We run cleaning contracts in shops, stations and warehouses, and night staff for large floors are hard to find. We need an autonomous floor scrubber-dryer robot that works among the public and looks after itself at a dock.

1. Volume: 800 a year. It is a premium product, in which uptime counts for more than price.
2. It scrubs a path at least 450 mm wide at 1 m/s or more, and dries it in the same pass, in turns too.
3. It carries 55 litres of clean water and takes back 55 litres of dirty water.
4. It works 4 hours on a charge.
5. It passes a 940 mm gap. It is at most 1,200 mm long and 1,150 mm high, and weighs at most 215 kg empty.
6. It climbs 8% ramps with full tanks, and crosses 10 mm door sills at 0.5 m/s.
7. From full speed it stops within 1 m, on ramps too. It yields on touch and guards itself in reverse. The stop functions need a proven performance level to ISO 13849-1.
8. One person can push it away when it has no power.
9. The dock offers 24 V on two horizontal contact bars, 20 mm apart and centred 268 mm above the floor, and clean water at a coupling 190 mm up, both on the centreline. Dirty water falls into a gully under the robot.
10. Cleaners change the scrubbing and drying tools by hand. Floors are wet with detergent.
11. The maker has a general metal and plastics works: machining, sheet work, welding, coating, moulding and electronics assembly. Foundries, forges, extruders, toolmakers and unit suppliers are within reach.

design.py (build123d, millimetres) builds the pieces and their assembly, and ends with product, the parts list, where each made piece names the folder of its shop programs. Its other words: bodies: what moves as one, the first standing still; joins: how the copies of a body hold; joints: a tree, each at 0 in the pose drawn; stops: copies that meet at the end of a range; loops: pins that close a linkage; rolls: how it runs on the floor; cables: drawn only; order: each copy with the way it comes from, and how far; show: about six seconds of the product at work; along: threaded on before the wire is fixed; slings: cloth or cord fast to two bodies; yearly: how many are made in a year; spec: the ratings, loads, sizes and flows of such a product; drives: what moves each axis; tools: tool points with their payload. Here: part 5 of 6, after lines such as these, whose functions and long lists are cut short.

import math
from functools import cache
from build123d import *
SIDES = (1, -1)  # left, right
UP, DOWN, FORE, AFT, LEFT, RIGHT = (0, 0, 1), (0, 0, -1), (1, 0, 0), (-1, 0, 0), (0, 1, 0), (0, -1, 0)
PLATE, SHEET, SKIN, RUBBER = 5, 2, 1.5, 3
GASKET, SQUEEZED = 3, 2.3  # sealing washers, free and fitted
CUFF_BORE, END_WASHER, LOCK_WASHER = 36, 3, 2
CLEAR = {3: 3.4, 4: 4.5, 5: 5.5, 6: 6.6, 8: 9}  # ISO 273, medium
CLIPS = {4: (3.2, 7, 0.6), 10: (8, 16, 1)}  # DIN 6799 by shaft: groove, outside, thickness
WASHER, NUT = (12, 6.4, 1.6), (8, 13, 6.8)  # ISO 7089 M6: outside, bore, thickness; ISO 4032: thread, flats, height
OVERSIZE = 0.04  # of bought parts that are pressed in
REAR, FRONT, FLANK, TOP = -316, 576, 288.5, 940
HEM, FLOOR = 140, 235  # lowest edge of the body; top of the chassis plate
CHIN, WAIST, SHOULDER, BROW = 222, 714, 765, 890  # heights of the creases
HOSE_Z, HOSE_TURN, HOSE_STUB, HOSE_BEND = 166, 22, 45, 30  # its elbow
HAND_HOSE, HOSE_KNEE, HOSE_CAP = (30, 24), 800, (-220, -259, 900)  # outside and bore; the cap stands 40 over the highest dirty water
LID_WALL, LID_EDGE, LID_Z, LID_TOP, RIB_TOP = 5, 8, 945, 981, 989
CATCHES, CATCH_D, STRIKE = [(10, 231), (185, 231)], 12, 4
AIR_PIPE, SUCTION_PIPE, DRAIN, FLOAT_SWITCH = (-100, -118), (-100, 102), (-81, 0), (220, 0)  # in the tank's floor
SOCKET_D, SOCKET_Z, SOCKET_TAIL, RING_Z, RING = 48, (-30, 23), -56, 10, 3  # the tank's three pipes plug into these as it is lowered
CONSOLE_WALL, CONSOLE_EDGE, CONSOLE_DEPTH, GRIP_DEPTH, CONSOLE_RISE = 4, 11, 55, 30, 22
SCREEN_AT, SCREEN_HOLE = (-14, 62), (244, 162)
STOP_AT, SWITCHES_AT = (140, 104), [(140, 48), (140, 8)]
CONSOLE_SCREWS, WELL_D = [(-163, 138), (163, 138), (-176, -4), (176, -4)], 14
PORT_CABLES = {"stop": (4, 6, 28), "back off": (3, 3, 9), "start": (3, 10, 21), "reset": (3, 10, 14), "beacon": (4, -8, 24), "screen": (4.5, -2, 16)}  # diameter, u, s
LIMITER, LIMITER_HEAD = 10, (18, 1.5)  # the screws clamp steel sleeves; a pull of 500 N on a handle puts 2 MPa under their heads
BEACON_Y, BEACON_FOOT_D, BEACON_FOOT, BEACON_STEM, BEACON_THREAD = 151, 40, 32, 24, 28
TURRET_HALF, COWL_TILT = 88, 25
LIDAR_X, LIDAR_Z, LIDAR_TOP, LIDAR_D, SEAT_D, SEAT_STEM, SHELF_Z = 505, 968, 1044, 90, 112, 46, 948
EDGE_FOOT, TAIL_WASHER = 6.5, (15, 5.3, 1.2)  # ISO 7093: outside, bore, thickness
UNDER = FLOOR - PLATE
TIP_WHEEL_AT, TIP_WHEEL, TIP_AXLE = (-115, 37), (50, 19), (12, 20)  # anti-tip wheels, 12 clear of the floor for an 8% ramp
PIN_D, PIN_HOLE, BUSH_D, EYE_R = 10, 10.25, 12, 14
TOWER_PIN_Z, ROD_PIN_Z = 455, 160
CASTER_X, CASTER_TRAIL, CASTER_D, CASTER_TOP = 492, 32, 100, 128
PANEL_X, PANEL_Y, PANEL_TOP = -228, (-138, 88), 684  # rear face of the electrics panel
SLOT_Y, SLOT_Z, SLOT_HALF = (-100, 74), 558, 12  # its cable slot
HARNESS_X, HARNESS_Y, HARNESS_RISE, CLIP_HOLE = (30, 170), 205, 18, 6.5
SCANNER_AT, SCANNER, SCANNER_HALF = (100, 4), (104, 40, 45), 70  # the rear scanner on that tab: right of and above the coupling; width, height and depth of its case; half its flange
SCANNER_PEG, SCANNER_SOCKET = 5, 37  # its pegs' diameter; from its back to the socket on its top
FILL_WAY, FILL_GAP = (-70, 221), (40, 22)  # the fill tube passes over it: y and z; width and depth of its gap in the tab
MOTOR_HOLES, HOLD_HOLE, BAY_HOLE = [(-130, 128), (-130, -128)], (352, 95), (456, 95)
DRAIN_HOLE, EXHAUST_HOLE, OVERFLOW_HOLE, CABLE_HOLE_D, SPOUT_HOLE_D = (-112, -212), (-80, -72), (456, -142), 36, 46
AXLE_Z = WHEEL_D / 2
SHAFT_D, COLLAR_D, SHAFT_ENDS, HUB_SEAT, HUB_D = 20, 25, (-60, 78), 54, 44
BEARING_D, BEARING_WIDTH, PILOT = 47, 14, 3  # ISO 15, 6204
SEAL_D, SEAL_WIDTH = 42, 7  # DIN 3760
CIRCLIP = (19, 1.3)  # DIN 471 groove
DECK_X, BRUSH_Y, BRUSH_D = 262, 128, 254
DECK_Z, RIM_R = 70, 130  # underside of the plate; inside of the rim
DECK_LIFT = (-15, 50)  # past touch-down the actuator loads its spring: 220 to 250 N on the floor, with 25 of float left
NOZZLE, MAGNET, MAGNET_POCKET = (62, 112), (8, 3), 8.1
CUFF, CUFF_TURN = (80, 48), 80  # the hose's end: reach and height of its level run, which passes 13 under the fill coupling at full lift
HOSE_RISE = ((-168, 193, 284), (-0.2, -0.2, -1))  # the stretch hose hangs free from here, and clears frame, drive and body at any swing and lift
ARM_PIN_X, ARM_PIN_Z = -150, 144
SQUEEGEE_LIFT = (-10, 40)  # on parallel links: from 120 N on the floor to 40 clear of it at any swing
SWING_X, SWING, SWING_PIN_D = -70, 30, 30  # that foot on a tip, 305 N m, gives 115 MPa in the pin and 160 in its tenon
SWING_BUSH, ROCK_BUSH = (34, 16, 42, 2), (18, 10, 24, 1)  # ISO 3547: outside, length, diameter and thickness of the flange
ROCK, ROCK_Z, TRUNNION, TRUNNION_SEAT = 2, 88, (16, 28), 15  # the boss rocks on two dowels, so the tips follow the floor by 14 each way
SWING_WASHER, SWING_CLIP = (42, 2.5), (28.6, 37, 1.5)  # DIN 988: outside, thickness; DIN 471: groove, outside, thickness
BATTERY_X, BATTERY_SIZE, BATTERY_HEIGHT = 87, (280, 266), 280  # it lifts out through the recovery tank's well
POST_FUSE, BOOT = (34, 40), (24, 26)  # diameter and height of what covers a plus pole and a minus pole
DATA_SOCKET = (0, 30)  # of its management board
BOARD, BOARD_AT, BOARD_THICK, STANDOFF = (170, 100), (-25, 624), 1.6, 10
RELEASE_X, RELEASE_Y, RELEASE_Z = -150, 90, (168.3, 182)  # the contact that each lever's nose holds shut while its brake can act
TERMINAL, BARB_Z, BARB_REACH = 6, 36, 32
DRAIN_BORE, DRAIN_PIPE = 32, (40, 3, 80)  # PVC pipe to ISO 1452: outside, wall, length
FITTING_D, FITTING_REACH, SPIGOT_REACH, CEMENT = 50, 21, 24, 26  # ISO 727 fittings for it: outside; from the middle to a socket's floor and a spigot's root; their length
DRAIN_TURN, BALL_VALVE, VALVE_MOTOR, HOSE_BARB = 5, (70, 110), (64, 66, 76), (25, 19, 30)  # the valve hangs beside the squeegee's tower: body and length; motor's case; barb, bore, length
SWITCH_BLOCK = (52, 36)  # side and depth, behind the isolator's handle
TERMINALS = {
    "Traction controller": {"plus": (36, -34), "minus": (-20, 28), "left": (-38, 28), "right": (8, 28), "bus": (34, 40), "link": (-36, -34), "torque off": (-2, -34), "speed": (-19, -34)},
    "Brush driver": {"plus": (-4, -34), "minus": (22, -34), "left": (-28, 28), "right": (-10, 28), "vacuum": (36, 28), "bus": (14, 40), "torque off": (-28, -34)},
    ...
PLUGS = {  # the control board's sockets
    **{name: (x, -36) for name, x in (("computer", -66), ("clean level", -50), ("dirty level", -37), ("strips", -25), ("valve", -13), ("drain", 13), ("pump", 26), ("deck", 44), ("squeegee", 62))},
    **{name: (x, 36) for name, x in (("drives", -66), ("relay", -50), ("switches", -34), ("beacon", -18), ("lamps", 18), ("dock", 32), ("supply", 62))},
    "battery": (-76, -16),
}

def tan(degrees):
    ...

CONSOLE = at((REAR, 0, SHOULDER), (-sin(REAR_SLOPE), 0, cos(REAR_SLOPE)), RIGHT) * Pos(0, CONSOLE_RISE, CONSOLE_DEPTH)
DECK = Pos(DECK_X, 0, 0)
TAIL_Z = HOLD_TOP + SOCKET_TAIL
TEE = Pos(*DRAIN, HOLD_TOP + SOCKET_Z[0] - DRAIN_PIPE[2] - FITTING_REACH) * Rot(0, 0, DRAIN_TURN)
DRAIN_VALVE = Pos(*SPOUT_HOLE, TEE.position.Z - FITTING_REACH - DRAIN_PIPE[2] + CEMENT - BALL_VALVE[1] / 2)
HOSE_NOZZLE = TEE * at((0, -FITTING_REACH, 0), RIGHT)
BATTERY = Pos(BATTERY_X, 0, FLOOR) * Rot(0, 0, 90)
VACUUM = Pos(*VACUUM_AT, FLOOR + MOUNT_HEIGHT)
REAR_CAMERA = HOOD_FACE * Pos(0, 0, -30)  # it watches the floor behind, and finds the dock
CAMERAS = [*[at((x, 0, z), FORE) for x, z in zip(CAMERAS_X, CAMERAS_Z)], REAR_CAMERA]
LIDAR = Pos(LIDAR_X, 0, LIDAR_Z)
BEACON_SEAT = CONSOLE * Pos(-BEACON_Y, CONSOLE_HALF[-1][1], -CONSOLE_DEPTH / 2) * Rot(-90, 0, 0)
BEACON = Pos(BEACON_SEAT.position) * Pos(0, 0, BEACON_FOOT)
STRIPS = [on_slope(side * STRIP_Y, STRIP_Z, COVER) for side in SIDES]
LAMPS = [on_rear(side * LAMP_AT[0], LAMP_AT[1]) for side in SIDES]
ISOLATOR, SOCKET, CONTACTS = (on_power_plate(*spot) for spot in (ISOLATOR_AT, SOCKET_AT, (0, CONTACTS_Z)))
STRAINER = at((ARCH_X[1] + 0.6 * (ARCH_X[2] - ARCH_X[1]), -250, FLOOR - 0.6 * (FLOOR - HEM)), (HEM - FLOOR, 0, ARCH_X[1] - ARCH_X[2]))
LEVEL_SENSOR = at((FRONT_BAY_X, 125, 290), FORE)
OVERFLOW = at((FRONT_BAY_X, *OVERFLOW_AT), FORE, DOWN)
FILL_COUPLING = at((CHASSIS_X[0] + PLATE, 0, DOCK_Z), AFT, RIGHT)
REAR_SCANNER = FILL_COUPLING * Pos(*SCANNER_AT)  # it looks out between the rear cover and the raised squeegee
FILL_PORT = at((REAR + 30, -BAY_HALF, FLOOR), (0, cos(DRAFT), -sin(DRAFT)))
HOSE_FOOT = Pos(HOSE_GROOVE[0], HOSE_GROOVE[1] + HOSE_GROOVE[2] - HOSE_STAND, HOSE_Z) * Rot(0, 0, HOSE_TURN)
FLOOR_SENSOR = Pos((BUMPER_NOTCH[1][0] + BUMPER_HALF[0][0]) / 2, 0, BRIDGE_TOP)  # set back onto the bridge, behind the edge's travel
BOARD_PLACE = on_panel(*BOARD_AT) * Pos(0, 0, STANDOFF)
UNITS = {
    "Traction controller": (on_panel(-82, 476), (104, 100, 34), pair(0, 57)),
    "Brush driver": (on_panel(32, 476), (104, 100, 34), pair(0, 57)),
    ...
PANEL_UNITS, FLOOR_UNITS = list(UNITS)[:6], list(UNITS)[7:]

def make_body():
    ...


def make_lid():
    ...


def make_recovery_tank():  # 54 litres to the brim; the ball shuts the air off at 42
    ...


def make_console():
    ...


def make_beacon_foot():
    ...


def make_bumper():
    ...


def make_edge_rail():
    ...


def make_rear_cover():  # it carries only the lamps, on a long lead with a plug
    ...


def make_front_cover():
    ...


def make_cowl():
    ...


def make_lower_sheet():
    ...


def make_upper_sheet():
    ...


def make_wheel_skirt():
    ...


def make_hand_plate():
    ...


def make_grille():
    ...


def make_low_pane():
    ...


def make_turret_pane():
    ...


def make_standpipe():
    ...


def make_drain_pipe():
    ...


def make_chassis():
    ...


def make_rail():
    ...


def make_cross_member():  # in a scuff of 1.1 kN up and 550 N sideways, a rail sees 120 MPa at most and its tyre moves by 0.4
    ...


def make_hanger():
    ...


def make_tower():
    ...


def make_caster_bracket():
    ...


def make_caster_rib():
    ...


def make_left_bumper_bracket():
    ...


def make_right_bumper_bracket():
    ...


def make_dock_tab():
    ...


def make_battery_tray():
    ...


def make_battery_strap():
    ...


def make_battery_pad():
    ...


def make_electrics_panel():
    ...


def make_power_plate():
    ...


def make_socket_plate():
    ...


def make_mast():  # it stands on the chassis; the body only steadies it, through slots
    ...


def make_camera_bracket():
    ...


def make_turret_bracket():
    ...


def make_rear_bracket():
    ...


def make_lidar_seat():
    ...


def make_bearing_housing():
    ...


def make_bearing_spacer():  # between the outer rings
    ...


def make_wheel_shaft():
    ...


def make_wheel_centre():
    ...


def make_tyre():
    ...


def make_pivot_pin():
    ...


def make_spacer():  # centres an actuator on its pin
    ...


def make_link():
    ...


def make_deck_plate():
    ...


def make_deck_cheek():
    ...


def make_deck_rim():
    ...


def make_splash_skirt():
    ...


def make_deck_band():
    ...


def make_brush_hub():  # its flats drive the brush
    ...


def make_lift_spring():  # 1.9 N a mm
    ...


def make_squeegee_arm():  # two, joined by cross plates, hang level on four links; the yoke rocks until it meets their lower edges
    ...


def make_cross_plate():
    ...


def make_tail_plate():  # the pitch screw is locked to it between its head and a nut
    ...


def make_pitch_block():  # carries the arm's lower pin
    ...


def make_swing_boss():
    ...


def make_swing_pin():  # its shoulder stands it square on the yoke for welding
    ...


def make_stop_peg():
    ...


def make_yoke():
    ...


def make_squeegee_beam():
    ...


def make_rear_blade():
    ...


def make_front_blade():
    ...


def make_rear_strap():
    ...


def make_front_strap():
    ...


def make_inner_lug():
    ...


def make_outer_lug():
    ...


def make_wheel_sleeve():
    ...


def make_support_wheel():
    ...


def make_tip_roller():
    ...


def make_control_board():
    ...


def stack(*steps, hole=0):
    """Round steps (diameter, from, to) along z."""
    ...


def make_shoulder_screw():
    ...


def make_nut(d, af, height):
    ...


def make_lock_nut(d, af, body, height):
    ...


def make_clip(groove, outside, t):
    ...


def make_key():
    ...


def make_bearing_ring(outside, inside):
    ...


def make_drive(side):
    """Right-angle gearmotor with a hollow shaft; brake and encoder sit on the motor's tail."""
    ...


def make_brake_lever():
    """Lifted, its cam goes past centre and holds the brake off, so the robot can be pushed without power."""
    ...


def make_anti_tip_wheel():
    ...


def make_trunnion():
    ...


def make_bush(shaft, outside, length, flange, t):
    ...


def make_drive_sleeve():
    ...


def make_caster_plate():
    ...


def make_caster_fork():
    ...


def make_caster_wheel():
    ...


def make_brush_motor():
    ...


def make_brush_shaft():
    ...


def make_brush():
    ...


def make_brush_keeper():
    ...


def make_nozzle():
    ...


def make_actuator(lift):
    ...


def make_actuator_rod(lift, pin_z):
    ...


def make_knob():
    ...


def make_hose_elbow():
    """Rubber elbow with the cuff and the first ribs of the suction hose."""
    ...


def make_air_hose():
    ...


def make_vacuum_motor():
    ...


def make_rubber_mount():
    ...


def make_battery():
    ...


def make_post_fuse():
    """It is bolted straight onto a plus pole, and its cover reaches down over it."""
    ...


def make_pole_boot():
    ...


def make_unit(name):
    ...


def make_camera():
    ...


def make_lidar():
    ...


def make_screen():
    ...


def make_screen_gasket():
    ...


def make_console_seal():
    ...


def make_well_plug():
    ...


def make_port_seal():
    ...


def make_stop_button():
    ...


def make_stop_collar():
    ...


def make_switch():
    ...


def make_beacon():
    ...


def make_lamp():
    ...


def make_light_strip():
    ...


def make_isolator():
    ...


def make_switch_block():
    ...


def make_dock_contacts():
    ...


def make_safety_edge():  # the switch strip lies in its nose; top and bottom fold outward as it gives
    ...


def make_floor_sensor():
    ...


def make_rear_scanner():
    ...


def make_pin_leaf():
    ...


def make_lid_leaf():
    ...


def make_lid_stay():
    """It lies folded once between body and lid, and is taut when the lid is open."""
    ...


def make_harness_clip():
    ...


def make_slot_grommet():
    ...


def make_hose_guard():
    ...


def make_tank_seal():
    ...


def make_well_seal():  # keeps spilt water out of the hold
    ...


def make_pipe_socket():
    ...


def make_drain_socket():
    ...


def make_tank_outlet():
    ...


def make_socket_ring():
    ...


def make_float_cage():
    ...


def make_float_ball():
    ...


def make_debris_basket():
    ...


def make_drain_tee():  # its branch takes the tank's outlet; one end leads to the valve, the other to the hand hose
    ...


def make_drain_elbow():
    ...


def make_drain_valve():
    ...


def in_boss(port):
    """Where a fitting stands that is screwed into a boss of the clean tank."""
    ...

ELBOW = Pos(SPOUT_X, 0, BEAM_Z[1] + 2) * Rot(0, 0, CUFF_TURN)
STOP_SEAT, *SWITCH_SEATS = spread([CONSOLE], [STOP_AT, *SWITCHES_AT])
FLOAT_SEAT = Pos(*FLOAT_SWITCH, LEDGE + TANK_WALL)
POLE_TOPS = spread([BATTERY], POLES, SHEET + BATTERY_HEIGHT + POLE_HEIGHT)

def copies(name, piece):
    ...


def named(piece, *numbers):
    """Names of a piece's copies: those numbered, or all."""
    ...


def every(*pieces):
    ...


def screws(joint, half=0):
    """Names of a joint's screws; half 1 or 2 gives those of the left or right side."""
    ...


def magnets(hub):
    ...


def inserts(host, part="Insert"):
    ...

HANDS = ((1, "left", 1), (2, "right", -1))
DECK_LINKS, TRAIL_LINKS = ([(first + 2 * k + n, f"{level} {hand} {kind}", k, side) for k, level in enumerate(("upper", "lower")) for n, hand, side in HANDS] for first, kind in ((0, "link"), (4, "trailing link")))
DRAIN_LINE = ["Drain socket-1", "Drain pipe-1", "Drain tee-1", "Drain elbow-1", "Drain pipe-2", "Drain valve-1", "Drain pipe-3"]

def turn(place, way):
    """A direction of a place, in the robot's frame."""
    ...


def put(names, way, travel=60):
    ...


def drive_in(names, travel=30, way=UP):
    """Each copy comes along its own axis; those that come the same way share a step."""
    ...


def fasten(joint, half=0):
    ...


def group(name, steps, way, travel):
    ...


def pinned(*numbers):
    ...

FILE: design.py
def axle_steps(n, hand, side):
    out, inward = (0, side, 0), (0, -side, 0)
    outer, inner = [{"put": [f"Bearing outer ring-{k}", f"Bearing inner ring-{k}"], "from": inward, "travel": 120} for k in (2 * n - 1, 2 * n)]
    # The outer bearing is pressed up to the collar by its inner ring, then into the housing by its outer ring. The inner bearing goes in
    # under a sleeve that bears on both its rings, with the shaft's end on the anvil, so no press force passes through the balls.
    shaft = group(f"{hand} shaft", [{"put": [f"Wheel shaft-{n}"]}, outer], inward, 120)
    cartridge = [{"put": [f"Bearing housing-{n}"]}, *shaft, *put(f"Bearing spacer-{n}", inward, 120), inner, *put(f"Lip seal-{n}", out),
                 *put(f"Circlip-{n}", inward, 70), *put(named("Key", 2 * n - 1, 2 * n), FORE, 20)]
    wheel = [{"put": [f"Wheel centre-{n}"]}, {"put": [f"Tyre-{n}"], "in_place": "poured"}]  # pressed and cured on in its mould
    return [{"put": [f"{hand.title()} drive-1", f"Drive sleeve-{n}", f"Brake lever-{n}"], "path": [(0, -side * 10, 0), (0, 0, -220)]},
            *group(f"{hand} axle", cartridge, out, 80), *fasten("drive", n), *drive_in([f"Anti-tip wheel-{n}"]), *drive_in([f"Anti-tip axle-{n}"], 50), *drive_in([f"Lock nut M10-{n}"]),
            *group(f"{hand} wheel", wheel, out, 60), *put([f"End washer-{n}", f"Lock washer-{n}"], out, 10), *fasten("wheel", n)]


def actuator_steps(what, n):
    return [{"put": [f"{what} actuator-1", f"{what} rod-1"]}, *put([f"Lift spring-{n}", f"Spring washer-{n}"], DOWN, 100)]


def link_steps(n, name, side):
    return group(name, [{"put": [f"Link-{n}"]}, *drive_in(named("Pivot bush", n, n + 8), 10, DOWN)], (0, side, 0), 20)


def inside_console(copy):
    """Through the screen's opening, sideways, and onto its thread."""
    return {"put": [copy], "path": [turn(CONSOLE, move) for move in ((0, 0, -28), (-70, 0, 0), (0, 0, 60))]}


def limiter_step(n):
    """Through the screen's opening, sideways, and down into the console's back."""
    sideways = Vector(SCREEN_AT) - Vector(CONSOLE_SCREWS[n - 1])
    return {"put": [f"Limiter-{n}"], "path": [turn(CONSOLE, move) for move in ((0, 0, 20), sideways, (0, 0, 60))]}


def with_inserts(host):
    return [{"put": [f"{host}-1"]}, *drive_in(inserts(host, "Insert boss") + inserts(host), 25)]


def with_ring(n, fitting, travel):
    return group(f"fitting {n}", [{"put": fitting}, {"put": [f"Socket ring-{n}"], "in_place": "threaded"}], UP, travel)


def camera_steps(n, bracket, way):
    return group(f"camera {n}", [{"put": [bracket]}, *drive_in([f"Camera-{n}"]), *drive_in(screws("camera")[2 * n - 2:2 * n], 10)], way, 160)


DECK_STEPS = [
    {"put": ["Deck plate-1"]}, *put(named("Deck cheek"), UP), *put(named("Deck rim"), DOWN),
    *[step for n, _, side in HANDS for step in put([f"Splash skirt-{n}", f"Deck band-{n}"], (0, side, 0), 280)], *fasten("band"),
    *[step for n, name, _, side in DECK_LINKS for step in link_steps(n, name, side)],
    *group("deck actuator", actuator_steps("Deck", 1), UP, 60), *pinned(3, 4), *drive_in(named("Nozzle")), *drive_in(named("Panel nut M10")),
    *[{"put": [f"Brush motor-{n}", f"Brush shaft-{n}"], "from": UP, "travel": 60} for n in (1, 2)], *fasten("brush motor"),
    *[step for n in (1, 2) for step in group(f"hub {n}", [{"put": [f"Brush hub-{n}"]}, *drive_in(magnets(n), 10, DOWN)], DOWN, 70)],
    *drive_in(named("End washer", 3, 4)), *drive_in(named("Lock washer", 3, 4)), *fasten("hub"),
]
ARM_STEPS = [
    {"put": ["Squeegee arm-1"]}, *put([*every("Cross plate", "Tail plate"), "Squeegee arm-2"], RIGHT), *drive_in(named("Rock bush"), 15, DOWN),
    *group("swing boss", [{"put": ["Swing boss-1"]}, *drive_in(named("Swing bush"), 20, DOWN)], DOWN, 70), *drive_in(named("Trunnion")),
    *put(["Nut M8-1", "Pitch block-1"], DOWN), *fasten("pitch"),
    *[step for n, name, _, side in TRAIL_LINKS for step in link_steps(n, name, side)],
    *group("squeegee actuator", actuator_steps("Squeegee", 2), UP, 60), *pinned(7, 8),
]
SQUEEGEE_STEPS = [
    {"put": ["Squeegee beam-1"]}, *put(["Front blade-1", "Front strap-1"], FORE), *fasten("front blade"),
    *put("Rear blade-1", AFT), *group("rear strap", [{"put": ["Rear strap-1"]}, *put(every("Inner lug", "Outer lug"), AFT)], AFT, 60), *fasten("rear blade"),
    *[step for n in (1, 2) for step in group(f"support {n}", [{"put": [f"Support wheel-{n}"]}, *drive_in([f"Wheel sleeve-{n}"])], AFT, 60)],
    *drive_in(named("Washer M6"), 10), *fasten("support"), *drive_in(named("Lock nut M6", 4, 5), 15),
    *drive_in(named("Tip roller")), *drive_in(named("Shoulder screw"), 45),
]
TANK_STEPS = [
    {"put": ["Recovery tank-1"]}, *drive_in(named("Standpipe"), 380), *put("Tank outlet-1", DOWN), *put(["Sealing washer M16-5", "Float switch-1"], UP, 340), *drive_in(["Panel nut M16-5"]),
    *with_ring(4, ["Float cage-1", "Float ball-1"], 150), *with_ring(5, ["Debris basket-1"], 160), *put(["Tank seal-1", "Well seal-1"], UP),
]
CONSOLE_STEPS = [
    {"put": ["Console-1"]}, *map(limiter_step, (1, 2, 3, 4)), *drive_in(["Port seal-1", "Console seal-1"], 15, DOWN),
    *put(["Beacon foot-1", "Beacon-1"], UP), *drive_in(["Sealing washer M22-1", *named("Sealing washer M16", 1, 2)]), *drive_in(["Stop collar-1"]),
    *drive_in(every("Stop button", "Switch"), 40), *[inside_console(f"Panel nut {size}") for size in ("M22-1", "M16-1", "M16-2")], *drive_in(["Screen gasket-1"]), *drive_in(["Screen-1"]),
]
SOCKET_STEPS = [
    {"put": ["Socket plate-1"]}, *[step for n, socket in enumerate(every("Pipe socket", "Drain socket"), 1) for step in with_ring(n, [socket], 70)], *drive_in(named("Socket nut"), 60),
    *put(DRAIN_LINE[1:3], DOWN), *drive_in(["Hose nozzle-1"]), *drive_in(DRAIN_LINE[3:4], 30, LEFT), *put(DRAIN_LINE[4:], DOWN),
]
BODY_STEPS = [
    *with_inserts("Body"), *drive_in(every("Tank boss", "Tank bush")), *drive_in(named("Sealing washer M22")[1:]),
    *drive_in(every("Level sensor", "Strainer", "Tank barb", "Overflow elbow", "Filler cap", "Catch strike")), *put("Level tube-1", AFT),
    *group("sockets", SOCKET_STEPS, DOWN, 400), *fasten("socket plate"), *drive_in(named("Hose clip")), *fasten("hose clip"), *drive_in(every("Pin leaf", "Hand plate")), *fasten("pin leaf"), *fasten("hand plate"),
]
BUMPER_STEPS = [
    *with_inserts("Bumper"), *put("Edge rail-1", FORE, 130), *fasten("edge rail"), {"put": ["Safety edge-1"], "along": "Edge rail-1"},  # it is drawn on from one end
    *drive_in(named("Tail washer"), 10), *fasten("edge"), *put("Floor sensor-1", UP), *fasten("floor sensor"),
]
POWER_STEPS = [{"put": ["Power plate-1"]}, *drive_in(every("Charging socket", "Dock contacts")), *drive_in(["Panel nut M22-2"]), *fasten("contacts"), *put("Switch block-1", FORE), *fasten("isolator"), *drive_in(["Isolator-1"])]
REAR_STEPS = [{"put": ["Rear cover-1"]}, *drive_in(["Turret pane-3", *named("Sealing washer M16", 3, 4)]), *drive_in(named("Lamp")), *drive_in(named("Panel nut M16", 3, 4))]
ORDER = [
    {"put": ["Chassis-1"]}, *put(every("Cross member", "Hanger", "Caster rib", "Caster bracket", "Dock tab", "Rail", "Left bumper bracket", "Right bumper bracket"), DOWN), *put(every("Tower", "Battery tray"), UP),
    *drive_in(every("Cable grommet", "Harness clip", "Rubber mount", "Spout grommet", "Hose guard", "Fill coupling"), 50), *drive_in(["Panel nut M16-6", *named("Lock nut M6", 1, 2, 3)], 45),
    {"put": ["Caster plate-1", "Caster fork-1", "Caster wheel-1"], "from": DOWN, "travel": 40}, *drive_in(named("Lock nut M8"), 20), *fasten("caster"),
    *group("squeegee arm", ARM_STEPS, DOWN, 420), *put(named("Spacer", 3, 4), UP), *pinned(5, 6, 10),
    *group("deck", DECK_STEPS, DOWN, 420), *put(named("Spacer", 1, 2), UP), *pinned(1, 2, 9),
    *[step for hand in HANDS for step in axle_steps(*hand)],
    *group("yoke", [{"put": ["Yoke-1"]}, *put(every("Swing pin", "Stop peg"), UP)], DOWN, 120), *put("Swing washer-1", UP, 15), *drive_in(["Swing clip-1"], 40, AFT),
    *group("bumper", BUMPER_STEPS, FORE, 200), *fasten("bumper"),
    *group("panel", [{"put": ["Electrics panel-1"]}, *drive_in(named("Standoff"), 20, DOWN), *put("Slot grommet-1", AFT)], UP, 60), *fasten("panel"),
    *group("power plate", POWER_STEPS, AFT, 100), *fasten("power plate"),
    *drive_in(every(*PANEL_UNITS, *FLOOR_UNITS, "Control board")), *fasten("panel units"), *fasten("floor units"), *fasten("board"),
    *put("Vacuum motor-1", UP, 260), *fasten("vacuum"),
    *group("air hose", [{"put": ["Air hose-1"]}, *put("Hose clamp-1", DOWN, 20), *put("Hose clamp-2", UP, 20)], UP, 260),
    *group("body", BODY_STEPS, UP, 600), *fasten("body"), {"put": ["Drain hose-1"], "path": [(0, 0, -8), (-30, -30, 0), (-30, -30, 0)]},
    *put("Battery-1", UP, 720), *[step for n in (1, 2) for step in group(f"strap {n}", [{"put": [f"Battery strap-{n}"]}, *put(f"Battery pad-{n}", DOWN)], UP, 720)], *fasten("battery"),
    *drive_in(every("Fuse holder", "Charge fuse", "Pole boot")), *group("recovery tank", TANK_STEPS, UP, 420),
    *put("Mast-1", UP, 720), *fasten("mast foot"), *fasten("mast"), *drive_in(["Mast grommet-1"]), *put("Computer-1", FORE, 160), *fasten("computer"),
    *camera_steps(1, "Camera bracket-1", FORE), *camera_steps(2, "Turret bracket-1", FORE), *camera_steps(3, "Turret bracket-2", FORE), *fasten("camera bracket"),
    *camera_steps(4, "Rear bracket-1", AFT), *fasten("rear bracket"),
    *group("cowl", [{"put": ["Cowl-1"]}, *drive_in(named("Turret pane", 1, 2) + every("Light strip", "Grille"))], turn(Rot(0, COWL_TILT, 0), UP), 250), *fasten("cowl"),
    *put("Lidar seat-1", UP), *fasten("seat"), *put("Lidar-1", UP), *fasten("lidar"),
    *group("front cover", [{"put": ["Front cover-1"]}, *put("Low pane-1", FORE)], FORE, 120), *fasten("front cover"),
    *drive_in(["Rear safety scanner-1"], 60), *fasten("rear scanner"), *group("rear cover", REAR_STEPS, AFT, 80), *fasten("rear cover"),
    *group("console", CONSOLE_STEPS, turn(CONSOLE, UP), 80), *drive_in(screws("console"), 70), *drive_in(named("Well plug"), 15),
    *[step for n, _, side in HANDS for step in put([f"Lower sheet-{n}", f"Upper sheet-{n}", f"Wheel skirt-{n}"], (0, side, 0))], *fasten("lower sheet"), *fasten("upper sheet"), *fasten("skirt"),
    {"group": "lid", "steps": [*with_inserts("Lid"), *drive_in(named("Lid catch"), 20, DOWN), *put(named("Lid leaf"), DOWN), *fasten("lid leaf"), *fasten("stay head")]},
    *fasten("stay foot"), {"put": ["@lid"], "path": [(14.5, 0, 0), (0, 0, 120)]}, *drive_in(named("Hinge clip"), 10, AFT),
    {"put": ["Lid stay-1"], "in_place": "tied"},  # with the lid swung open, its two screws go through its eyelets
    *[{"put": [f"Brush-{n}", f"Brush keeper-{n}"], "from": DOWN, "travel": 60} for n in (1, 2)],
    {"group": "squeegee", "steps": SQUEEGEE_STEPS}, *put("@squeegee", DOWN, 60), *drive_in(named("Knob"), 20),
    {"group": "elbow", "steps": [{"put": ["Hose elbow-1"]}, *put("Hose clamp-3", DOWN, 20)]}, {"put": ["@elbow"], "path": [(0, 0, 20), (-120, 0, 0)]},
]

# ---------------------------------------------------------------- cables and hoses

# Rails
#   Battery, 24 V, 100 A: plus - fuse on its post - isolator; minus - traction controller - brush driver (16 mm2).
#   Drive, 24 V, 100 A: isolator - contactor - traction controller and brush driver. Both precharge from the logic rail, through their
#     cables from the safety relay, before the contactor closes.
#   Logic, 24 V, 6 A: isolator - 10 A fuse - control board (fuse F1) - computer, safety relay with the rear scanner, and the small loads. It stays on at a stop.
#   3.3 V, 0.5 A: regulator on the control board, for its controller, the level and Hall sensors and the switches.
#   Charge, 24 V, 40 A: dock contacts - dock relay - charging socket - 50 A fuse on the post of the battery's charge port.
#     The relay closes only in the dock, so the bare contacts are dead at all other times.
#     The battery's management board counts the charge and reports it over CAN; the robot returns to its dock at 10%.
# Stops
#   The safety relay has two ways out: the torque-off inputs of both controllers, which also let the spring brakes close, and the contactor,
#     which opens 0.1 s later, without load. It reads the contactor's mirror contact, and will not restart if that has welded. Lifts and water valve lose power too.
#   Its inputs: stop button; safety edge; the two brake releases in series; the charging socket's pilot contact, which any plug opens; the lidar's stop field; the rear scanner's field.
#     The computer reports a clear field as a pulse for each fresh scan, so a hang of lidar or computer stops the robot like a person in the field.
#   From 1.2 m/s: 0.2 s to react (240), then 2 x 35 N m on 251 kg (260; 480 with both tanks full, down 8%). The field reaches 900 ahead of the edge at that speed.
#   Edge and rear scanner are wired straight to the relay, not through the computer. The relay also reads both wheels' encoders and Hall sensors, and trips above these speeds:
#     0.2 m/s forward while the lidar's full field is not clear: near anything the robot creeps, and the edge guards it;
#     0.2 m/s backward, where the scanner's field reaches 175 behind the console and 100 beyond each tip of the squeegee;
#     0.05 m/s into the dock: once the scanner finds the dock's outline at the field's end, that outline alone is left out of the field.
#   While the lower console switch is held, the relay mutes the edge and the lidar's field, never the rear one, and the robot creeps backward.
# Power at work, well under the rated currents below: brushes 230 W, vacuum 220 W, traction 110 W, the rest 90 W. Nine tenths of 140 Ah at 25.6 V last 5 hours.
# Loads and inputs (each cable but the single cores of supply and charge carries both poles)
#   Wheel motors (28 A peak), brakes, Hall sensors, encoders: traction controller, one hybrid cable each.
#   Brush motors (8 A) and vacuum motor (13 A): brush driver.
#   Lift actuators (1 A): the board's two bridges. Pump, water valve, drain valve, dock relay, beacon, lamps, strips: its seven low-side switches.
#     The drain valve opens while it has power, and shuts by its own capacitor without.
#   Level sensor, float switch, the drain valve's contact, the lifts' Hall sensors, console switches, state of the relay: the board's inputs.
#   CAN joins board, battery, controllers and computer.
#   Lidar, four cameras, floor sensor, inertial unit, screen: computer.
#   Rear scanner (0.13 A): safety relay, by one cable for its supply, its two outputs and the choice of field.


def cable(d, finish, *way, ends_on="frame", carried=1):
    """Straight runs through the points, joined by bends of 3.3 diameters; the last points ride on the body that it ends on."""
    points = [Vector(p) for p in way]
    bodies = ["frame"] * (len(points) - carried) + [ends_on] * carried
    runs = [b - a for a, b in zip(points, points[1:])]
    needs = [0, *(3.3 * d * tan(a.get_angle(b) / 2) for a, b in zip(runs, runs[1:])), 0]
    through = []
    for k, run in enumerate(runs):
        along, spare = run.normalized(), run.length - needs[k] - needs[k + 1]
        marks = [(k, needs[k]), (k + 1, run.length - needs[k + 1])] if spare > 1 else [(k + (k + 1 == len(runs)), run.length * needs[k] / (needs[k] + needs[k + 1]))]
        through += [[bodies[i], [round(v, 2) for v in points[k] + along * s], [round(v, 4) for v in along]] for i, s in marks]
    return {"d": d, "finish": finish, "through": through}


def spot(place, x=0, y=0, z=0):
    return (place * Pos(x, y, z)).position


def lead(unit, terminal, out=28):
    """A terminal, and the corner that stands out from it."""
    place, (_, _, height), _ = UNITS[unit]
    return [spot(place, *TERMINALS[unit][terminal], height + TERMINAL + z) for z in (0, out)]


def into(unit, terminal, out=28):
    return lead(unit, terminal, out)[::-1]


def plug(name, out=30):
    return [spot(BOARD_PLACE, *PLUGS[name], BOARD_THICK + z) for z in (0, out)]


def through_slot(start, y, dz=0):
    return [*start, (start[1].X, y, SLOT_Z + dz), (-195, y, SLOT_Z + dz)]


def release(side, dx, z):
    """A terminal of a brake's release contact, and the corner over it."""
    return [(RELEASE_X + dx, side * RELEASE_Y, height) for height in (RELEASE_Z[1], z)]


def under_wall(side, dx, dy):
    """Down out of the hold, under the body's cross wall, and up into the front bay."""
    y = side * (HOLD_HOLE[1] + dy)
    return [(HOLD_HOLE[0] + dx, y, 300), (HOLD_HOLE[0] + dx, y, 198 + dx), (BAY_HOLE[0] - dx, y, 198 + dx), (BAY_HOLE[0] - dx, y, 345 + dy)]


def past_battery(side, dx, dy, end=312):
    """Behind the battery, and along its side through the harness clips."""
    y, z = side * (HARNESS_Y + 0.7 * dy), FLOOR + HARNESS_RISE + 0.7 * dx
    return [(-150, side * (52 + dy / 2), 505 + dx), (-62, side * (52 + dy / 2), 505 + dx), (-62, y, 505 + dx), (-20, y, z), (end, y, z)]


def trunk(side, dx, dy):
    return past_battery(side, dx, dy) + under_wall(side, dx, dy)


def isolator(side, v, out=34):
    """A terminal on the left or right of its switch block, and the corner that stands out from it."""
    return [spot(ISOLATOR, -side * (SWITCH_BLOCK[0] / 2 + u), v, -30) for u in (0, out)]


def from_pole(n, y):
    """Out of a pole's cover, aft between the tank's sockets, and through the panel's slot."""
    cover = (POST_FUSE, BOOT)[n % 2][0] / 2
    return [spot(POLE_TOPS[n], 0, cover, 6), spot(POLE_TOPS[n], 0, cover + 20, 6), (-62, y, 535), (-150, y, 535), (-195, y, SLOT_Z)]


def up_to_console(start, y, name):
    """Up the riser at y, beside the rear camera, and in through the seal in the console's back."""
    _, u, s = PORT_CABLES[name]
    corner = spot(CONSOLE, u, s, -CONSOLE_DEPTH - 12)
    return [*start, (corner.X, y, PANEL_TOP), (corner.X, y, SHOULDER - 15), corner, spot(CONSOLE, u, s, -38)]


PLUS, WIRE, SIGNAL, TUBE = "red rubber", "black rubber", "grey rubber", "white plastic"
CUFF_MOUTH = spot(ELBOW, CUFF[0], 0, CUFF[1])
SUCTION_HOSE = [["frame", (*SUCTION_PIPE, TAIL_Z), DOWN], ["frame", HOSE_RISE[0], tuple(Vector(HOSE_RISE[1]).normalized())], ["squeegee", tuple(CUFF_MOUTH), turn(ELBOW, AFT)]]
VALVE, PUMP = UNITS["Water valve"][0], UNITS["Pump"][0]
CABLES = [
    # supply
    cable(8, PLUS, *from_pole(0, -62), (-300, -62, SLOT_Z), (-304, -62, 450), (-304, -84, 400), (-290, -84, 303), *isolator(-1, -19, 50)[::-1]),
    cable(8, PLUS, *isolator(-1, 20, 50), *into("Contactor", "in", 27)),
    cable(8, PLUS, *lead("Contactor", "out"), *into("Traction controller", "plus")),
    cable(8, PLUS, *lead("Contactor", "out", 34), *into("Brush driver", "plus", 34)),
    cable(8, WIRE, *through_slot(lead("Traction controller", "minus"), -48)[:-1], *from_pole(1, -48)[::-1]),
    cable(8, WIRE, *lead("Traction controller", "link"), *into("Brush driver", "minus")),
    cable(4, PLUS, *isolator(1, -19, 16), *into("Logic fuse", "in", 26)),
    cable(4, PLUS, *lead("Logic fuse", "out", 22), (-284, 92, 420), (-290, 60, 580), *plug("supply")[::-1]),
    cable(4, WIRE, *lead("Traction controller", "minus", 18), *plug("supply", 46)[::-1]),
    cable(6, PLUS, spot(CONTACTS, 3, 0, -14), spot(CONTACTS, 3, 0, -38), (-262, -60, 262), (-290, -90, 270), *into("Dock relay", "in", 24)),
    cable(6, PLUS, *lead("Dock relay", "out", 24), (-284, -96, 326), (-250, -72, 321), spot(SOCKET, 3, -3, -50), spot(SOCKET, 3, -3, -22)),
    cable(6, WIRE, spot(CONTACTS, -3, 0, -14), spot(CONTACTS, -3, 0, -56), spot(SOCKET, -3, -3, -56), spot(SOCKET, -3, -3, -22)),
    *[cable(6, colour, spot(SOCKET, u, 4, -22), spot(SOCKET, u, 4, -58), (-239, 76 - u, 350), (-290, 82 - u, 420), (-290, 62 - u, SLOT_Z), *from_pole(n, 62 - u)[::-1]) for colour, u, n in ((PLUS, 3, 2), (WIRE, -3, 3))],

    cable(3, WIRE, *plug("dock", 40), (-280, -126, 590), (-298, -150, 480), (-298, -150, 300), *into("Dock relay", "coil", 36)),
    # motors
    cable(8, WIRE, *through_slot(lead("Traction controller", "left"), -30), (-185, 62, 490), (-175, 66, 360), (*MOTOR_HOLES[0], 290), (*MOTOR_HOLES[0], AXLE_Z + 104)),
    cable(8, WIRE, *lead("Traction controller", "right", 32), (-290, -140, 480), (-258, -160, 420), (-258, -160, 247), (-215, -155, 247), (*MOTOR_HOLES[1], 247), (*MOTOR_HOLES[1], AXLE_Z + 104)),
    *[cable(7, WIRE, *through_slot(lead("Brush driver", hand), y), *past_battery(side, -6, 6, 210), (210, side * 205, 475), (DECK_X, side * BRUSH_Y, 475), (DECK_X, side * BRUSH_Y, DECK_Z + PLATE + 250), ends_on="deck", carried=2)
      for (_, hand, side), y in zip(HANDS, (56, 34))],
    cable(6, WIRE, *through_slot(lead("Brush driver", "vacuum"), -6), (-195, -60, 470), (-190, -60, 370), spot(VACUUM, 0, 76, 62), spot(VACUUM, 0, 54, 62)),
    cable(4, WIRE, *through_slot(plug("deck"), -72), *past_battery(-1, 0, 0), (330, -150, 495), (DECK_X + 48, 0, 495), (DECK_X + 48, 0, TOWER_PIN_Z - 8), ends_on="deck actuator"),
    cable(4, WIRE, *through_slot(plug("squeegee"), -87), (ARM_PIN_X - 48, 0, 495), (ARM_PIN_X - 48, 0, TOWER_PIN_Z - 8), ends_on="squeegee actuator"),
    # stop circuit and bus
    cable(4, SIGNAL, *up_to_console(lead("Safety relay", "stop", 29), -54, "stop"), spot(CONSOLE, *STOP_AT, -44), spot(CONSOLE, *STOP_AT, SQUEEZED - 28)),
    cable(4, SIGNAL, *through_slot(lead("Safety relay", "bumper", 31), 19), *trunk(-1, -8, 0)[:-2], (440, -120, 150), (452, -140, 56), (462, -180, 56)),
    cable(4, SIGNAL, *through_slot(lead("Safety relay", "field", 24), -20), *trunk(-1, 7, 7), (525, -60, 440), *into("Computer", "field", 26)),
    cable(5, SIGNAL, *[spot(REAR_SCANNER, 0, SCANNER[1] / 2 + v, SCANNER_SOCKET) for v in (TERMINAL, 116)], (-287, -105, 390), (-286, -50, 388), *into("Safety relay", "rear field", 25)),
    cable(4, SIGNAL, *lead("Safety relay", "speed", 20), *into("Traction controller", "speed", 26)),
    cable(3, SIGNAL, *up_to_console(lead("Safety relay", "back off", 29), -60, "back off"), spot(SWITCH_SEATS[1], -4, 0, -42), spot(SWITCH_SEATS[1], -4, 0, SQUEEZED - 26)),
    cable(4, SIGNAL, *lead("Safety relay", "coil", 15), *into("Contactor", "coil", 21)),
    cable(3, SIGNAL, *lead("Safety relay", "mirror", 12), (-286, -52, 361), *into("Contactor", "mirror", 18)),
    cable(4, SIGNAL, *lead("Safety relay", "traction", 14), *into("Traction controller", "torque off", 20)),
    cable(4, SIGNAL, *lead("Safety relay", "brushes", 14), *into("Brush driver", "torque off", 20)),
    cable(3, SIGNAL, *lead("Safety relay", "charger", 12), spot(SOCKET, 0, 26, -17), spot(SOCKET, 0, 11, -17)),
    cable(3, SIGNAL, *through_slot(lead("Safety relay", "releases", 12), -16, -6), (-193, 66, 485), (-183, 66, 355), (-137, 121, 285), (-137, 121, 212), *release(1, -4, 204)[::-1]),
    cable(3, SIGNAL, *release(1, 4, 220), (-118, 60, 220), (-118, -60, 220), *release(-1, 4, 220)[::-1]),
    cable(4, SIGNAL, *through_slot(plug("battery", 22), 46, 6), (-150, 31, 535), *[spot(BATTERY, *DATA_SOCKET, z) + (x, y, 0) for x, y, z in ((-100, 31, 328), (0, 0, 328), (0, 0, SHEET + BATTERY_HEIGHT + TERMINAL))]),
    cable(4, SIGNAL, *lead("Safety relay", "board", 16), *plug("relay", 50)[::-1]),
    cable(4, SIGNAL, *plug("drives", 44), *into("Brush driver", "bus", 16)),
    cable(4, SIGNAL, *lead("Brush driver", "bus", 38), *into("Traction controller", "bus", 38)),
    cable(4.5, SIGNAL, *through_slot(plug("computer"), 42), *trunk(1, 9, 0), (520, 70, 440), *into("Computer", "bus", 22)),
    # water
    cable(4, WIRE, *through_slot(plug("pump"), -79), *trunk(-1, 9, -8), *into("Pump", "power", 36)),
    cable(4, WIRE, *through_slot(plug("valve"), -12), *trunk(1, 7, 7), *into("Water valve", "power", 50)),
    cable(4, WIRE, *through_slot(plug("drain"), -38), (-160, 38, 520), (-53, 38, 520), (-53, 150, 520), *[spot(DRAIN_VALVE, 16, 84, VALVE_MOTOR[2] / 2 + z) for z in (40, 0)]),
    cable(4, SIGNAL, *through_slot(plug("clean level"), 25), *trunk(1, 1, 12), (485, 125, 340), spot(LEVEL_SENSOR, z=53), spot(in_boss(LEVEL_SENSOR), z=22)),
    # its loop lets the tank rise clear of the well before the plug is parted
    cable(4, SIGNAL, *through_slot(plug("dirty level"), 12), (-150, 40, 563), (70, 40, 563), (70, 150, 563), (140, 150, 563), (140, -150, 563), (FLOAT_SWITCH[0], -150, 563), (*FLOAT_SWITCH, 563), spot(FLOAT_SEAT, z=SQUEEZED - 20)),
    # console and lights
    *[cable(3, SIGNAL, *up_to_console(plug("switches", 40), y, name), spot(CONSOLE, *place, -42), spot(CONSOLE, *place, SQUEEZED - 26)) for place, y, name in zip(SWITCHES_AT, (55, 50), ("start", "reset"))],
    cable(2, WIRE, *[spot(CONSOLE, SWITCHES_AT[k][0] + 5, SWITCHES_AT[k][1], z) for k, z in ((0, SQUEEZED - 26), (0, -38), (1, -38), (1, SQUEEZED - 26))]),  # their common return
    cable(4, WIRE, *up_to_console(plug("beacon", 40), 36, "beacon"), spot(CONSOLE, -BEACON_Y, 120, -34), spot(BEACON_SEAT), spot(BEACON, z=-BEACON_STEM)),
    cable(4.5, SIGNAL, *lead("Computer", "screen", 22), (520, 55, 430), *trunk(1, 7, -7)[::-1], (-195, 49, SLOT_Z), *up_to_console([(-300, 49, SLOT_Z)], 62, "screen")[:-1], spot(CONSOLE, *PORT_CABLES["screen"][1:], -22)),
    cable(3, WIRE, *plug("lamps", 46), (-286, -132, 590), (-290, -168, 480), (-290, -168, 290), spot(LAMPS[1], z=-28), spot(LAMPS[1], z=-12)),
    cable(3, WIRE, spot(LAMPS[1], z=-12), spot(LAMPS[1], z=-24), (-306, -136, 380), (-306, 100, 380), (-306, 110, 290), spot(LAMPS[0], z=-24), spot(LAMPS[0], z=-12)),  # on the cover, over its window
    *[cable(3, WIRE, *through_slot(plug("strips"), 2 + 2 * side), *trunk(side, 1, -12), (450, side * 92, 700), spot(strip, z=-45), spot(strip, z=-8)) for side, strip in zip(SIDES, STRIPS)],
    # senses
    cable(6, SIGNAL, *lead("Computer", "lidar", 24), (LIDAR_X, -55, 760), (LIDAR_X, -55, 918), (LIDAR_X, 0, 918), spot(LIDAR, z=-6)),
    *[cable(4, SIGNAL, *lead("Computer", f"camera {k + 1}", 18), spot(camera, 34, 0, -24 - 8 * k), spot(camera, 34, 0, -6)) for k, camera in enumerate(CAMERAS[:3])],
    cable(4, SIGNAL, spot(REAR_CAMERA, 34, 0, -6), spot(REAR_CAMERA, 34, 0, -44), (-281, -38, PANEL_TOP), *through_slot([(-296, 0, 610), Vector(-296, 30, 585)], 30), *trunk(1, -2, 3), (520, 20, 440), *into("Computer", "camera 4", 22)),
    cable(4, SIGNAL, *lead("Inertial unit", "bus", 20), (-52, -40, 279), (-52, -HARNESS_Y, 279), *trunk(-1, -8, -8)[3:], (520, -70, 440), *into("Computer", "inertial", 22)),
    cable(4, SIGNAL, spot(FLOOR_SENSOR, -5, -40, 11), spot(FLOOR_SENSOR, -5, -84, 11), (484, -84, 135), (462, -106, 160), (462, -106, 360), (524, -50, 440), *into("Computer", "floor", 24)),
    # hoses: dock - tank - strainer - pump - valve - nozzles; squeegee - recovery tank; drain tee - hand hose; overflow - floor.
    cable(11, TUBE, spot(FILL_COUPLING, z=-28), spot(FILL_COUPLING, z=-68), (-195, *FILL_WAY), (FILL_PORT.position.X, *FILL_WAY), spot(FILL_PORT, z=62), spot(in_boss(FILL_PORT), z=22)),
    cable(10, TUBE, spot(in_boss(STRAINER), 34, 0, 9), (396, -175, 166), (453, -BAY_HOLE[1], 168), spot(PUMP, -65, -50, BARB_Z), spot(PUMP, -BARB_REACH, -50, BARB_Z)),
    cable(10, TUBE, *lead("Pump", "water", 105), *into("Water valve", "water", 105)),
    *[cable(7, TUBE, spot(VALVE, -BARB_REACH, 6 * side, BARB_Z), spot(VALVE, -56, 6 * side, BARB_Z), spot(VALVE, -56, 6 * side, -50), (CASTER_X - 75, y, 165),
            *[spot(DECK, NOZZLE[0] + x, side * NOZZLE[1], DECK_Z + PLATE + 13) for x in (60, 22)], ends_on="deck", carried=2) for side, y in zip(SIDES, (145, 20))],
    {"d": 42, "finish": WIRE, "through": SUCTION_HOSE},  # wire-wound 3:1 stretch hose, whose ribs close up in a tight bend; it spans 440 to 630
    cable(HAND_HOSE[0], WIRE, spot(HOSE_NOZZLE, z=CEMENT + HOSE_BARB[2]), spot(TEE, y=-214), spot(TEE, y=-214, z=-122),
          (*DRAIN_HOLE, 255), (*DRAIN_HOLE, UNDER - PLATE), (*DRAIN_HOLE, HOSE_Z), spot(HOSE_FOOT, 110), spot(HOSE_FOOT, HOSE_STUB)),
    cable(24, TUBE, spot(in_boss(OVERFLOW), 40, 0, 14), spot(in_boss(OVERFLOW), 100, 0, 14), (*OVERFLOW_HOLE, 480), (*OVERFLOW_HOLE, UNDER - 25)),
]

if __name__ == "__main__":
    assembly = Compound(children=[
        *copies("Chassis", make_chassis()),  # Chassis
        *copies("Rail", make_rail()),  # Rail
        *copies("Cross member", make_cross_member()),  # Cross member
        *copies("Hanger", make_hanger()),  # Hanger
        *copies("Tower", make_tower()),  # Tower
        *copies("Caster bracket", make_caster_bracket()),  # Caster bracket
        *copies("Caster rib", make_caster_rib()),  # Caster rib
        *copies("Left bumper bracket", make_left_bumper_bracket()),  # Left bumper bracket
        *copies("Right bumper bracket", make_right_bumper_bracket()),  # Right bumper bracket
        *copies("Dock tab", make_dock_tab()),  # Dock tab
        *copies("Body", make_body()),  # Body
        *copies("Lid", make_lid()),  # Lid
        *copies("Recovery tank", make_recovery_tank()),  # Recovery tank
        *copies("Console", make_console()),  # Console
        *copies("Beacon foot", make_beacon_foot()),  # Beacon foot
        *copies("Bumper", make_bumper()),  # Bumper
        *copies("Edge rail", make_edge_rail()),  # Edge rail
        *copies("Rear cover", make_rear_cover()),  # Rear cover
        *copies("Front cover", make_front_cover()),  # Front cover
        *copies("Cowl", make_cowl()),  # Cowl
        *copies("Lower sheet", make_lower_sheet()),  # Lower sheet
        *copies("Upper sheet", make_upper_sheet()),  # Upper sheet
        *copies("Wheel skirt", make_wheel_skirt()),  # Wheel skirt
        *copies("Low pane", make_low_pane()),  # Low pane
        *copies("Turret pane", make_turret_pane()),  # Turret pane
        *copies("Hand plate", make_hand_plate()),  # Hand plate
        *copies("Grille", make_grille()),  # Grille
        *copies("Standpipe", make_standpipe()),  # Standpipe
        *copies("Drain pipe", make_drain_pipe()),  # Drain pipe
        *copies("Battery tray", make_battery_tray()),  # Battery tray
        *copies("Battery strap", make_battery_strap()),  # Battery strap
        *copies("Battery pad", make_battery_pad()),  # Battery pad
        *copies("Electrics panel", make_electrics_panel()),  # Electrics panel
        *copies("Mast", make_mast()),  # Mast
        *copies("Power plate", make_power_plate()),  # Power plate
        *copies("Socket plate", make_socket_plate()),  # Socket plate
        *copies("Camera bracket", make_camera_bracket()),  # Camera bracket
        *copies("Turret bracket", make_turret_bracket()),  # Turret bracket
        *copies("Rear bracket", make_rear_bracket()),  # Rear bracket
        *copies("Lidar seat", make_lidar_seat()),  # Lidar seat
        *copies("Bearing housing", make_bearing_housing()),  # Bearing housing
        *copies("Bearing spacer", make_bearing_spacer()),  # Bearing spacer
        *copies("Wheel shaft", make_wheel_shaft()),  # Wheel shaft
        *copies("Wheel centre", make_wheel_centre()),  # Wheel centre
        *copies("Tyre", make_tyre()),  # Tyre
        *copies("Pivot pin", make_pivot_pin()),  # Pivot pin
        *copies("Spacer", make_spacer()),  # Spacer
        *copies("Link", make_link()),  # Link
        *copies("Deck plate", make_deck_plate()),  # Deck plate
        *copies("Deck cheek", make_deck_cheek()),  # Deck cheek
        *copies("Deck rim", make_deck_rim()),  # Deck rim
        *copies("Splash skirt", make_splash_skirt()),  # Splash skirt
        *copies("Deck band", make_deck_band()),  # Deck band
        *copies("Brush hub", make_brush_hub()),  # Brush hub
        *copies("Lift spring", make_lift_spring()),  # Lift spring
        *copies("Squeegee arm", make_squeegee_arm()),  # Squeegee arm
        *copies("Cross plate", make_cross_plate()),  # Cross plate
        *copies("Tail plate", make_tail_plate()),  # Tail plate
        *copies("Pitch block", make_pitch_block()),  # Pitch block
        *copies("Swing boss", make_swing_boss()),  # Swing boss
        *copies("Swing pin", make_swing_pin()),  # Swing pin
        *copies("Stop peg", make_stop_peg()),  # Stop peg
        *copies("Yoke", make_yoke()),  # Yoke
        *copies("Squeegee beam", make_squeegee_beam()),  # Squeegee beam
        *copies("Rear blade", make_rear_blade()),  # Rear blade
        *copies("Front blade", make_front_blade()),  # Front blade
        *copies("Rear strap", make_rear_strap()),  # Rear strap
        *copies("Front strap", make_front_strap()),  # Front strap
        *copies("Inner lug", make_inner_lug()),  # Inner lug
        *copies("Outer lug", make_outer_lug()),  # Outer lug
        *copies("Wheel sleeve", make_wheel_sleeve()),  # Wheel sleeve
        *copies("Support wheel", make_support_wheel()),  # Support wheel
        *copies("Tip roller", make_tip_roller()),  # Tip roller
        *copies("Control board", make_control_board()),  # Control board
        *copies("Left drive", make_drive(1)),  # Left drive
        *copies("Right drive", make_drive(-1)),  # Right drive
        *copies("Drive sleeve", make_drive_sleeve()),  # Drive sleeve
        *copies("Brake lever", make_brake_lever()),  # Brake lever
        *copies("Anti-tip wheel", make_anti_tip_wheel()),  # Anti-tip wheel
        *copies("Anti-tip axle", stack((10, -16, 0), (TIP_AXLE[0], 0, TIP_AXLE[1]), (18, TIP_AXLE[1], TIP_AXLE[1] + 9))),  # Anti-tip axle
        *copies("Lock nut M10", make_lock_nut(10, 16, 8.4, 11.4)),  # Lock nut M10
        *copies("Bearing outer ring", make_bearing_ring(BEARING_D, 29.2)),  # Bearing outer ring
        *copies("Bearing inner ring", make_bearing_ring(28.6, SHAFT_D)),  # Bearing inner ring
        *copies("Lip seal", stack((SEAL_D + 0.2, 0, SEAL_WIDTH), hole=COLLAR_D)),  # Lip seal
        *copies("Circlip", make_clip(CIRCLIP[0], 25, 1.2)),  # Circlip
        *copies("Key", make_key()),  # Key
        *copies("End washer", stack((28, 0, END_WASHER), hole=8.4)),  # End washer
        *copies("Lock washer", stack((13.5, 0, LOCK_WASHER), hole=8.7)),  # Lock washer
        *copies("Caster plate", make_caster_plate()),  # Caster plate
        *copies("Caster fork", make_caster_fork()),  # Caster fork
        *copies("Caster wheel", make_caster_wheel()),  # Caster wheel
        *copies("Lock nut M8", make_lock_nut(8, 13, 6.8, 9.2)),  # Lock nut M8
        *copies("Lock nut M6", make_lock_nut(6, 10, 5.2, 7)),  # Lock nut M6
        *copies("Washer M6", stack((WASHER[0], 0, WASHER[2]), hole=WASHER[1])),  # Washer M6
        *copies("Nut M8", make_nut(*NUT)),  # Nut M8
        *copies("Brush motor", make_brush_motor()),  # Brush motor
        *copies("Brush shaft", make_brush_shaft()),  # Brush shaft
        *copies("Magnet", stack((MAGNET[0], 0, MAGNET[1]))),  # Magnet
        *copies("Brush", make_brush()),  # Brush
        *copies("Brush keeper", make_brush_keeper()),  # Brush keeper
        *copies("Nozzle", make_nozzle()),  # Nozzle
        *copies("Pivot bush", stack((18, -1, 0), (BUSH_D + OVERSIZE, 0, PLATE), hole=PIN_D + 0.1)),  # Pivot bush
        *copies("Swing bush", make_bush(SWING_PIN_D, *SWING_BUSH)),  # Swing bush
        *copies("Rock bush", make_bush(TRUNNION[0], *ROCK_BUSH)),  # Rock bush
        *copies("Swing washer", stack((SWING_WASHER[0], 0, SWING_WASHER[1]), hole=SWING_PIN_D + 0.2)),  # Swing washer
        *copies("Pin clip", make_clip(*CLIPS[PIN_D])),  # Pin clip
        *copies("Swing clip", make_clip(*SWING_CLIP)),  # Swing clip
        *copies("Trunnion", make_trunnion()),  # Trunnion
        *copies("Deck actuator", make_actuator(DECK_LIFT)),  # Deck actuator
        *copies("Deck rod", make_actuator_rod(DECK_LIFT, ROD_PIN_Z)),  # Deck rod
        *copies("Squeegee actuator", make_actuator(SQUEEGEE_LIFT)),  # Squeegee actuator
        *copies("Squeegee rod", make_actuator_rod(SQUEEGEE_LIFT, ARM_PIN_Z)),  # Squeegee rod
        *copies("Spring washer", stack((30, 0, 2), hole=20.4)),  # Spring washer
        *copies("Knob", make_knob()),  # Knob
        *copies("Shoulder screw", make_shoulder_screw()),  # Shoulder screw
        *copies("Hose elbow", make_hose_elbow()),  # Hose elbow
        *copies("Battery", make_battery()),  # Battery
        *copies("Vacuum motor", make_vacuum_motor()),  # Vacuum motor
        *copies("Rubber mount", make_rubber_mount()),  # Rubber mount
        *copies("Air hose", make_air_hose()),  # Air hose
        *copies("Traction controller", make_unit("Traction controller")),  # Traction controller
        *copies("Brush driver", make_unit("Brush driver")),  # Brush driver
        *copies("Safety relay", make_unit("Safety relay")),  # Safety relay
        *copies("Contactor", make_unit("Contactor")),  # Contactor
        *copies("Dock relay", make_unit("Dock relay")),  # Dock relay
        *copies("Fuse holder", make_post_fuse()),  # Fuse holder
        *copies("Charge fuse", make_post_fuse()),  # Charge fuse
        *copies("Pole boot", make_pole_boot()),  # Pole boot
        *copies("Logic fuse", make_unit("Logic fuse")),  # Logic fuse
        *copies("Computer", make_unit("Computer")),  # Computer
        *copies("Pump", make_unit("Pump")),  # Pump
        *copies("Water valve", make_unit("Water valve")),  # Water valve
        *copies("Inertial unit", make_unit("Inertial unit")),  # Inertial unit
        *copies("Standoff", stack((4.2, 0, STANDOFF + PLATE), hole=3)),  # Standoff
        *copies("Cable grommet", stack((CABLE_HOLE_D + 0.6, -PLATE - 1, 0), (CABLE_HOLE_D + 6, 0, 2), hole=CABLE_HOLE_D - 4)),  # Cable grommet
        *copies("Slot grommet", make_slot_grommet()),  # Slot grommet
        *copies("Hose guard", make_hose_guard()),  # Hose guard
        *copies("Harness clip", make_harness_clip()),  # Harness clip
        *copies("Camera", make_camera()),  # Camera
        *copies("Lidar", make_lidar()),  # Lidar
        *copies("Screen", make_screen()),  # Screen
        *copies("Screen gasket", make_screen_gasket()),  # Screen gasket
        *copies("Console seal", make_console_seal()),  # Console seal
        *copies("Well plug", make_well_plug()),  # Well plug
        *copies("Port seal", make_port_seal()),  # Port seal
        *copies("Limiter", stack((LIMITER - 0.1, -CONSOLE_WALL, 0), (LIMITER_HEAD[0], 0, LIMITER_HEAD[1]), hole=CLEAR[6])),  # Limiter
        *copies("Stop button", make_stop_button()),  # Stop button
        *copies("Stop collar", make_stop_collar()),  # Stop collar
        *copies("Switch", make_switch()),  # Switch
        *copies("Beacon", make_beacon()),  # Beacon
        *copies("Lamp", make_lamp()),  # Lamp
        *copies("Light strip", make_light_strip()),  # Light strip
        *copies("Isolator", make_isolator()),  # Isolator
        *copies("Switch block", make_switch_block()),  # Switch block
        *copies("Charging socket", stack((22, -22, 0), (34, 0, 4), (28, 4, 15))),  # Charging socket
        *copies("Dock contacts", make_dock_contacts()),  # Dock contacts
        *copies("Safety edge", make_safety_edge()),  # Safety edge
        *copies("Tail washer", stack((TAIL_WASHER[0], 0, TAIL_WASHER[2]), hole=TAIL_WASHER[1])),  # Tail washer
        *copies("Floor sensor", make_floor_sensor()),  # Floor sensor
        *copies("Rear safety scanner", make_rear_scanner()),  # Rear safety scanner
        *copies("Pin leaf", make_pin_leaf()),  # Pin leaf
        *copies("Lid leaf", make_lid_leaf()),  # Lid leaf
        *copies("Hinge clip", make_clip(*CLIPS[4])),  # Hinge clip
        *copies("Lid stay", make_lid_stay()),  # Lid stay
        *copies("Lid catch", stack((CATCH_D + 2, TOP + STRIKE - LID_Z, 0), (CATCH_D + OVERSIZE, 0, 12))),  # Lid catch
        *copies("Catch strike", stack((5, -8, 0), (16, 0, STRIKE))),  # Catch strike
        *copies("Tank seal", make_tank_seal()),  # Tank seal
        *copies("Well seal", make_well_seal()),  # Well seal
        *copies("Tank outlet", make_tank_outlet()),  # Tank outlet
        *copies("Pipe socket", make_pipe_socket()),  # Pipe socket
        *copies("Drain socket", make_drain_socket()),  # Drain socket
        *copies("Socket ring", make_socket_ring()),  # Socket ring
        *copies("Socket nut", make_nut(SOCKET_D, 55, 7)),  # Socket nut
        *copies("Float cage", make_float_cage()),  # Float cage
        *copies("Float ball", make_float_ball()),  # Float ball
        *copies("Debris basket", make_debris_basket()),  # Debris basket
        *copies("Drain tee", make_drain_tee()),  # Drain tee
        *copies("Drain elbow", make_drain_elbow()),  # Drain elbow
        *copies("Hose nozzle", stack((DRAIN_PIPE[0], 0, CEMENT), (HOSE_BARB[0], CEMENT, CEMENT + HOSE_BARB[2]), hole=HOSE_BARB[1])),  # Hose nozzle
        *copies("Drain valve", make_drain_valve()),  # Drain valve
        *copies("Spout grommet", stack((SPOUT_HOLE_D + 0.6, -PLATE - 1, 0), (SPOUT_HOLE_D + 6, 0, 2), hole=DRAIN_PIPE[0] + 0.5)),  # Spout grommet
        *copies("Float switch", stack((16, -20, 0), (28, 0, 4), (10, 4, 240), (30, 200, 228))),  # Float switch
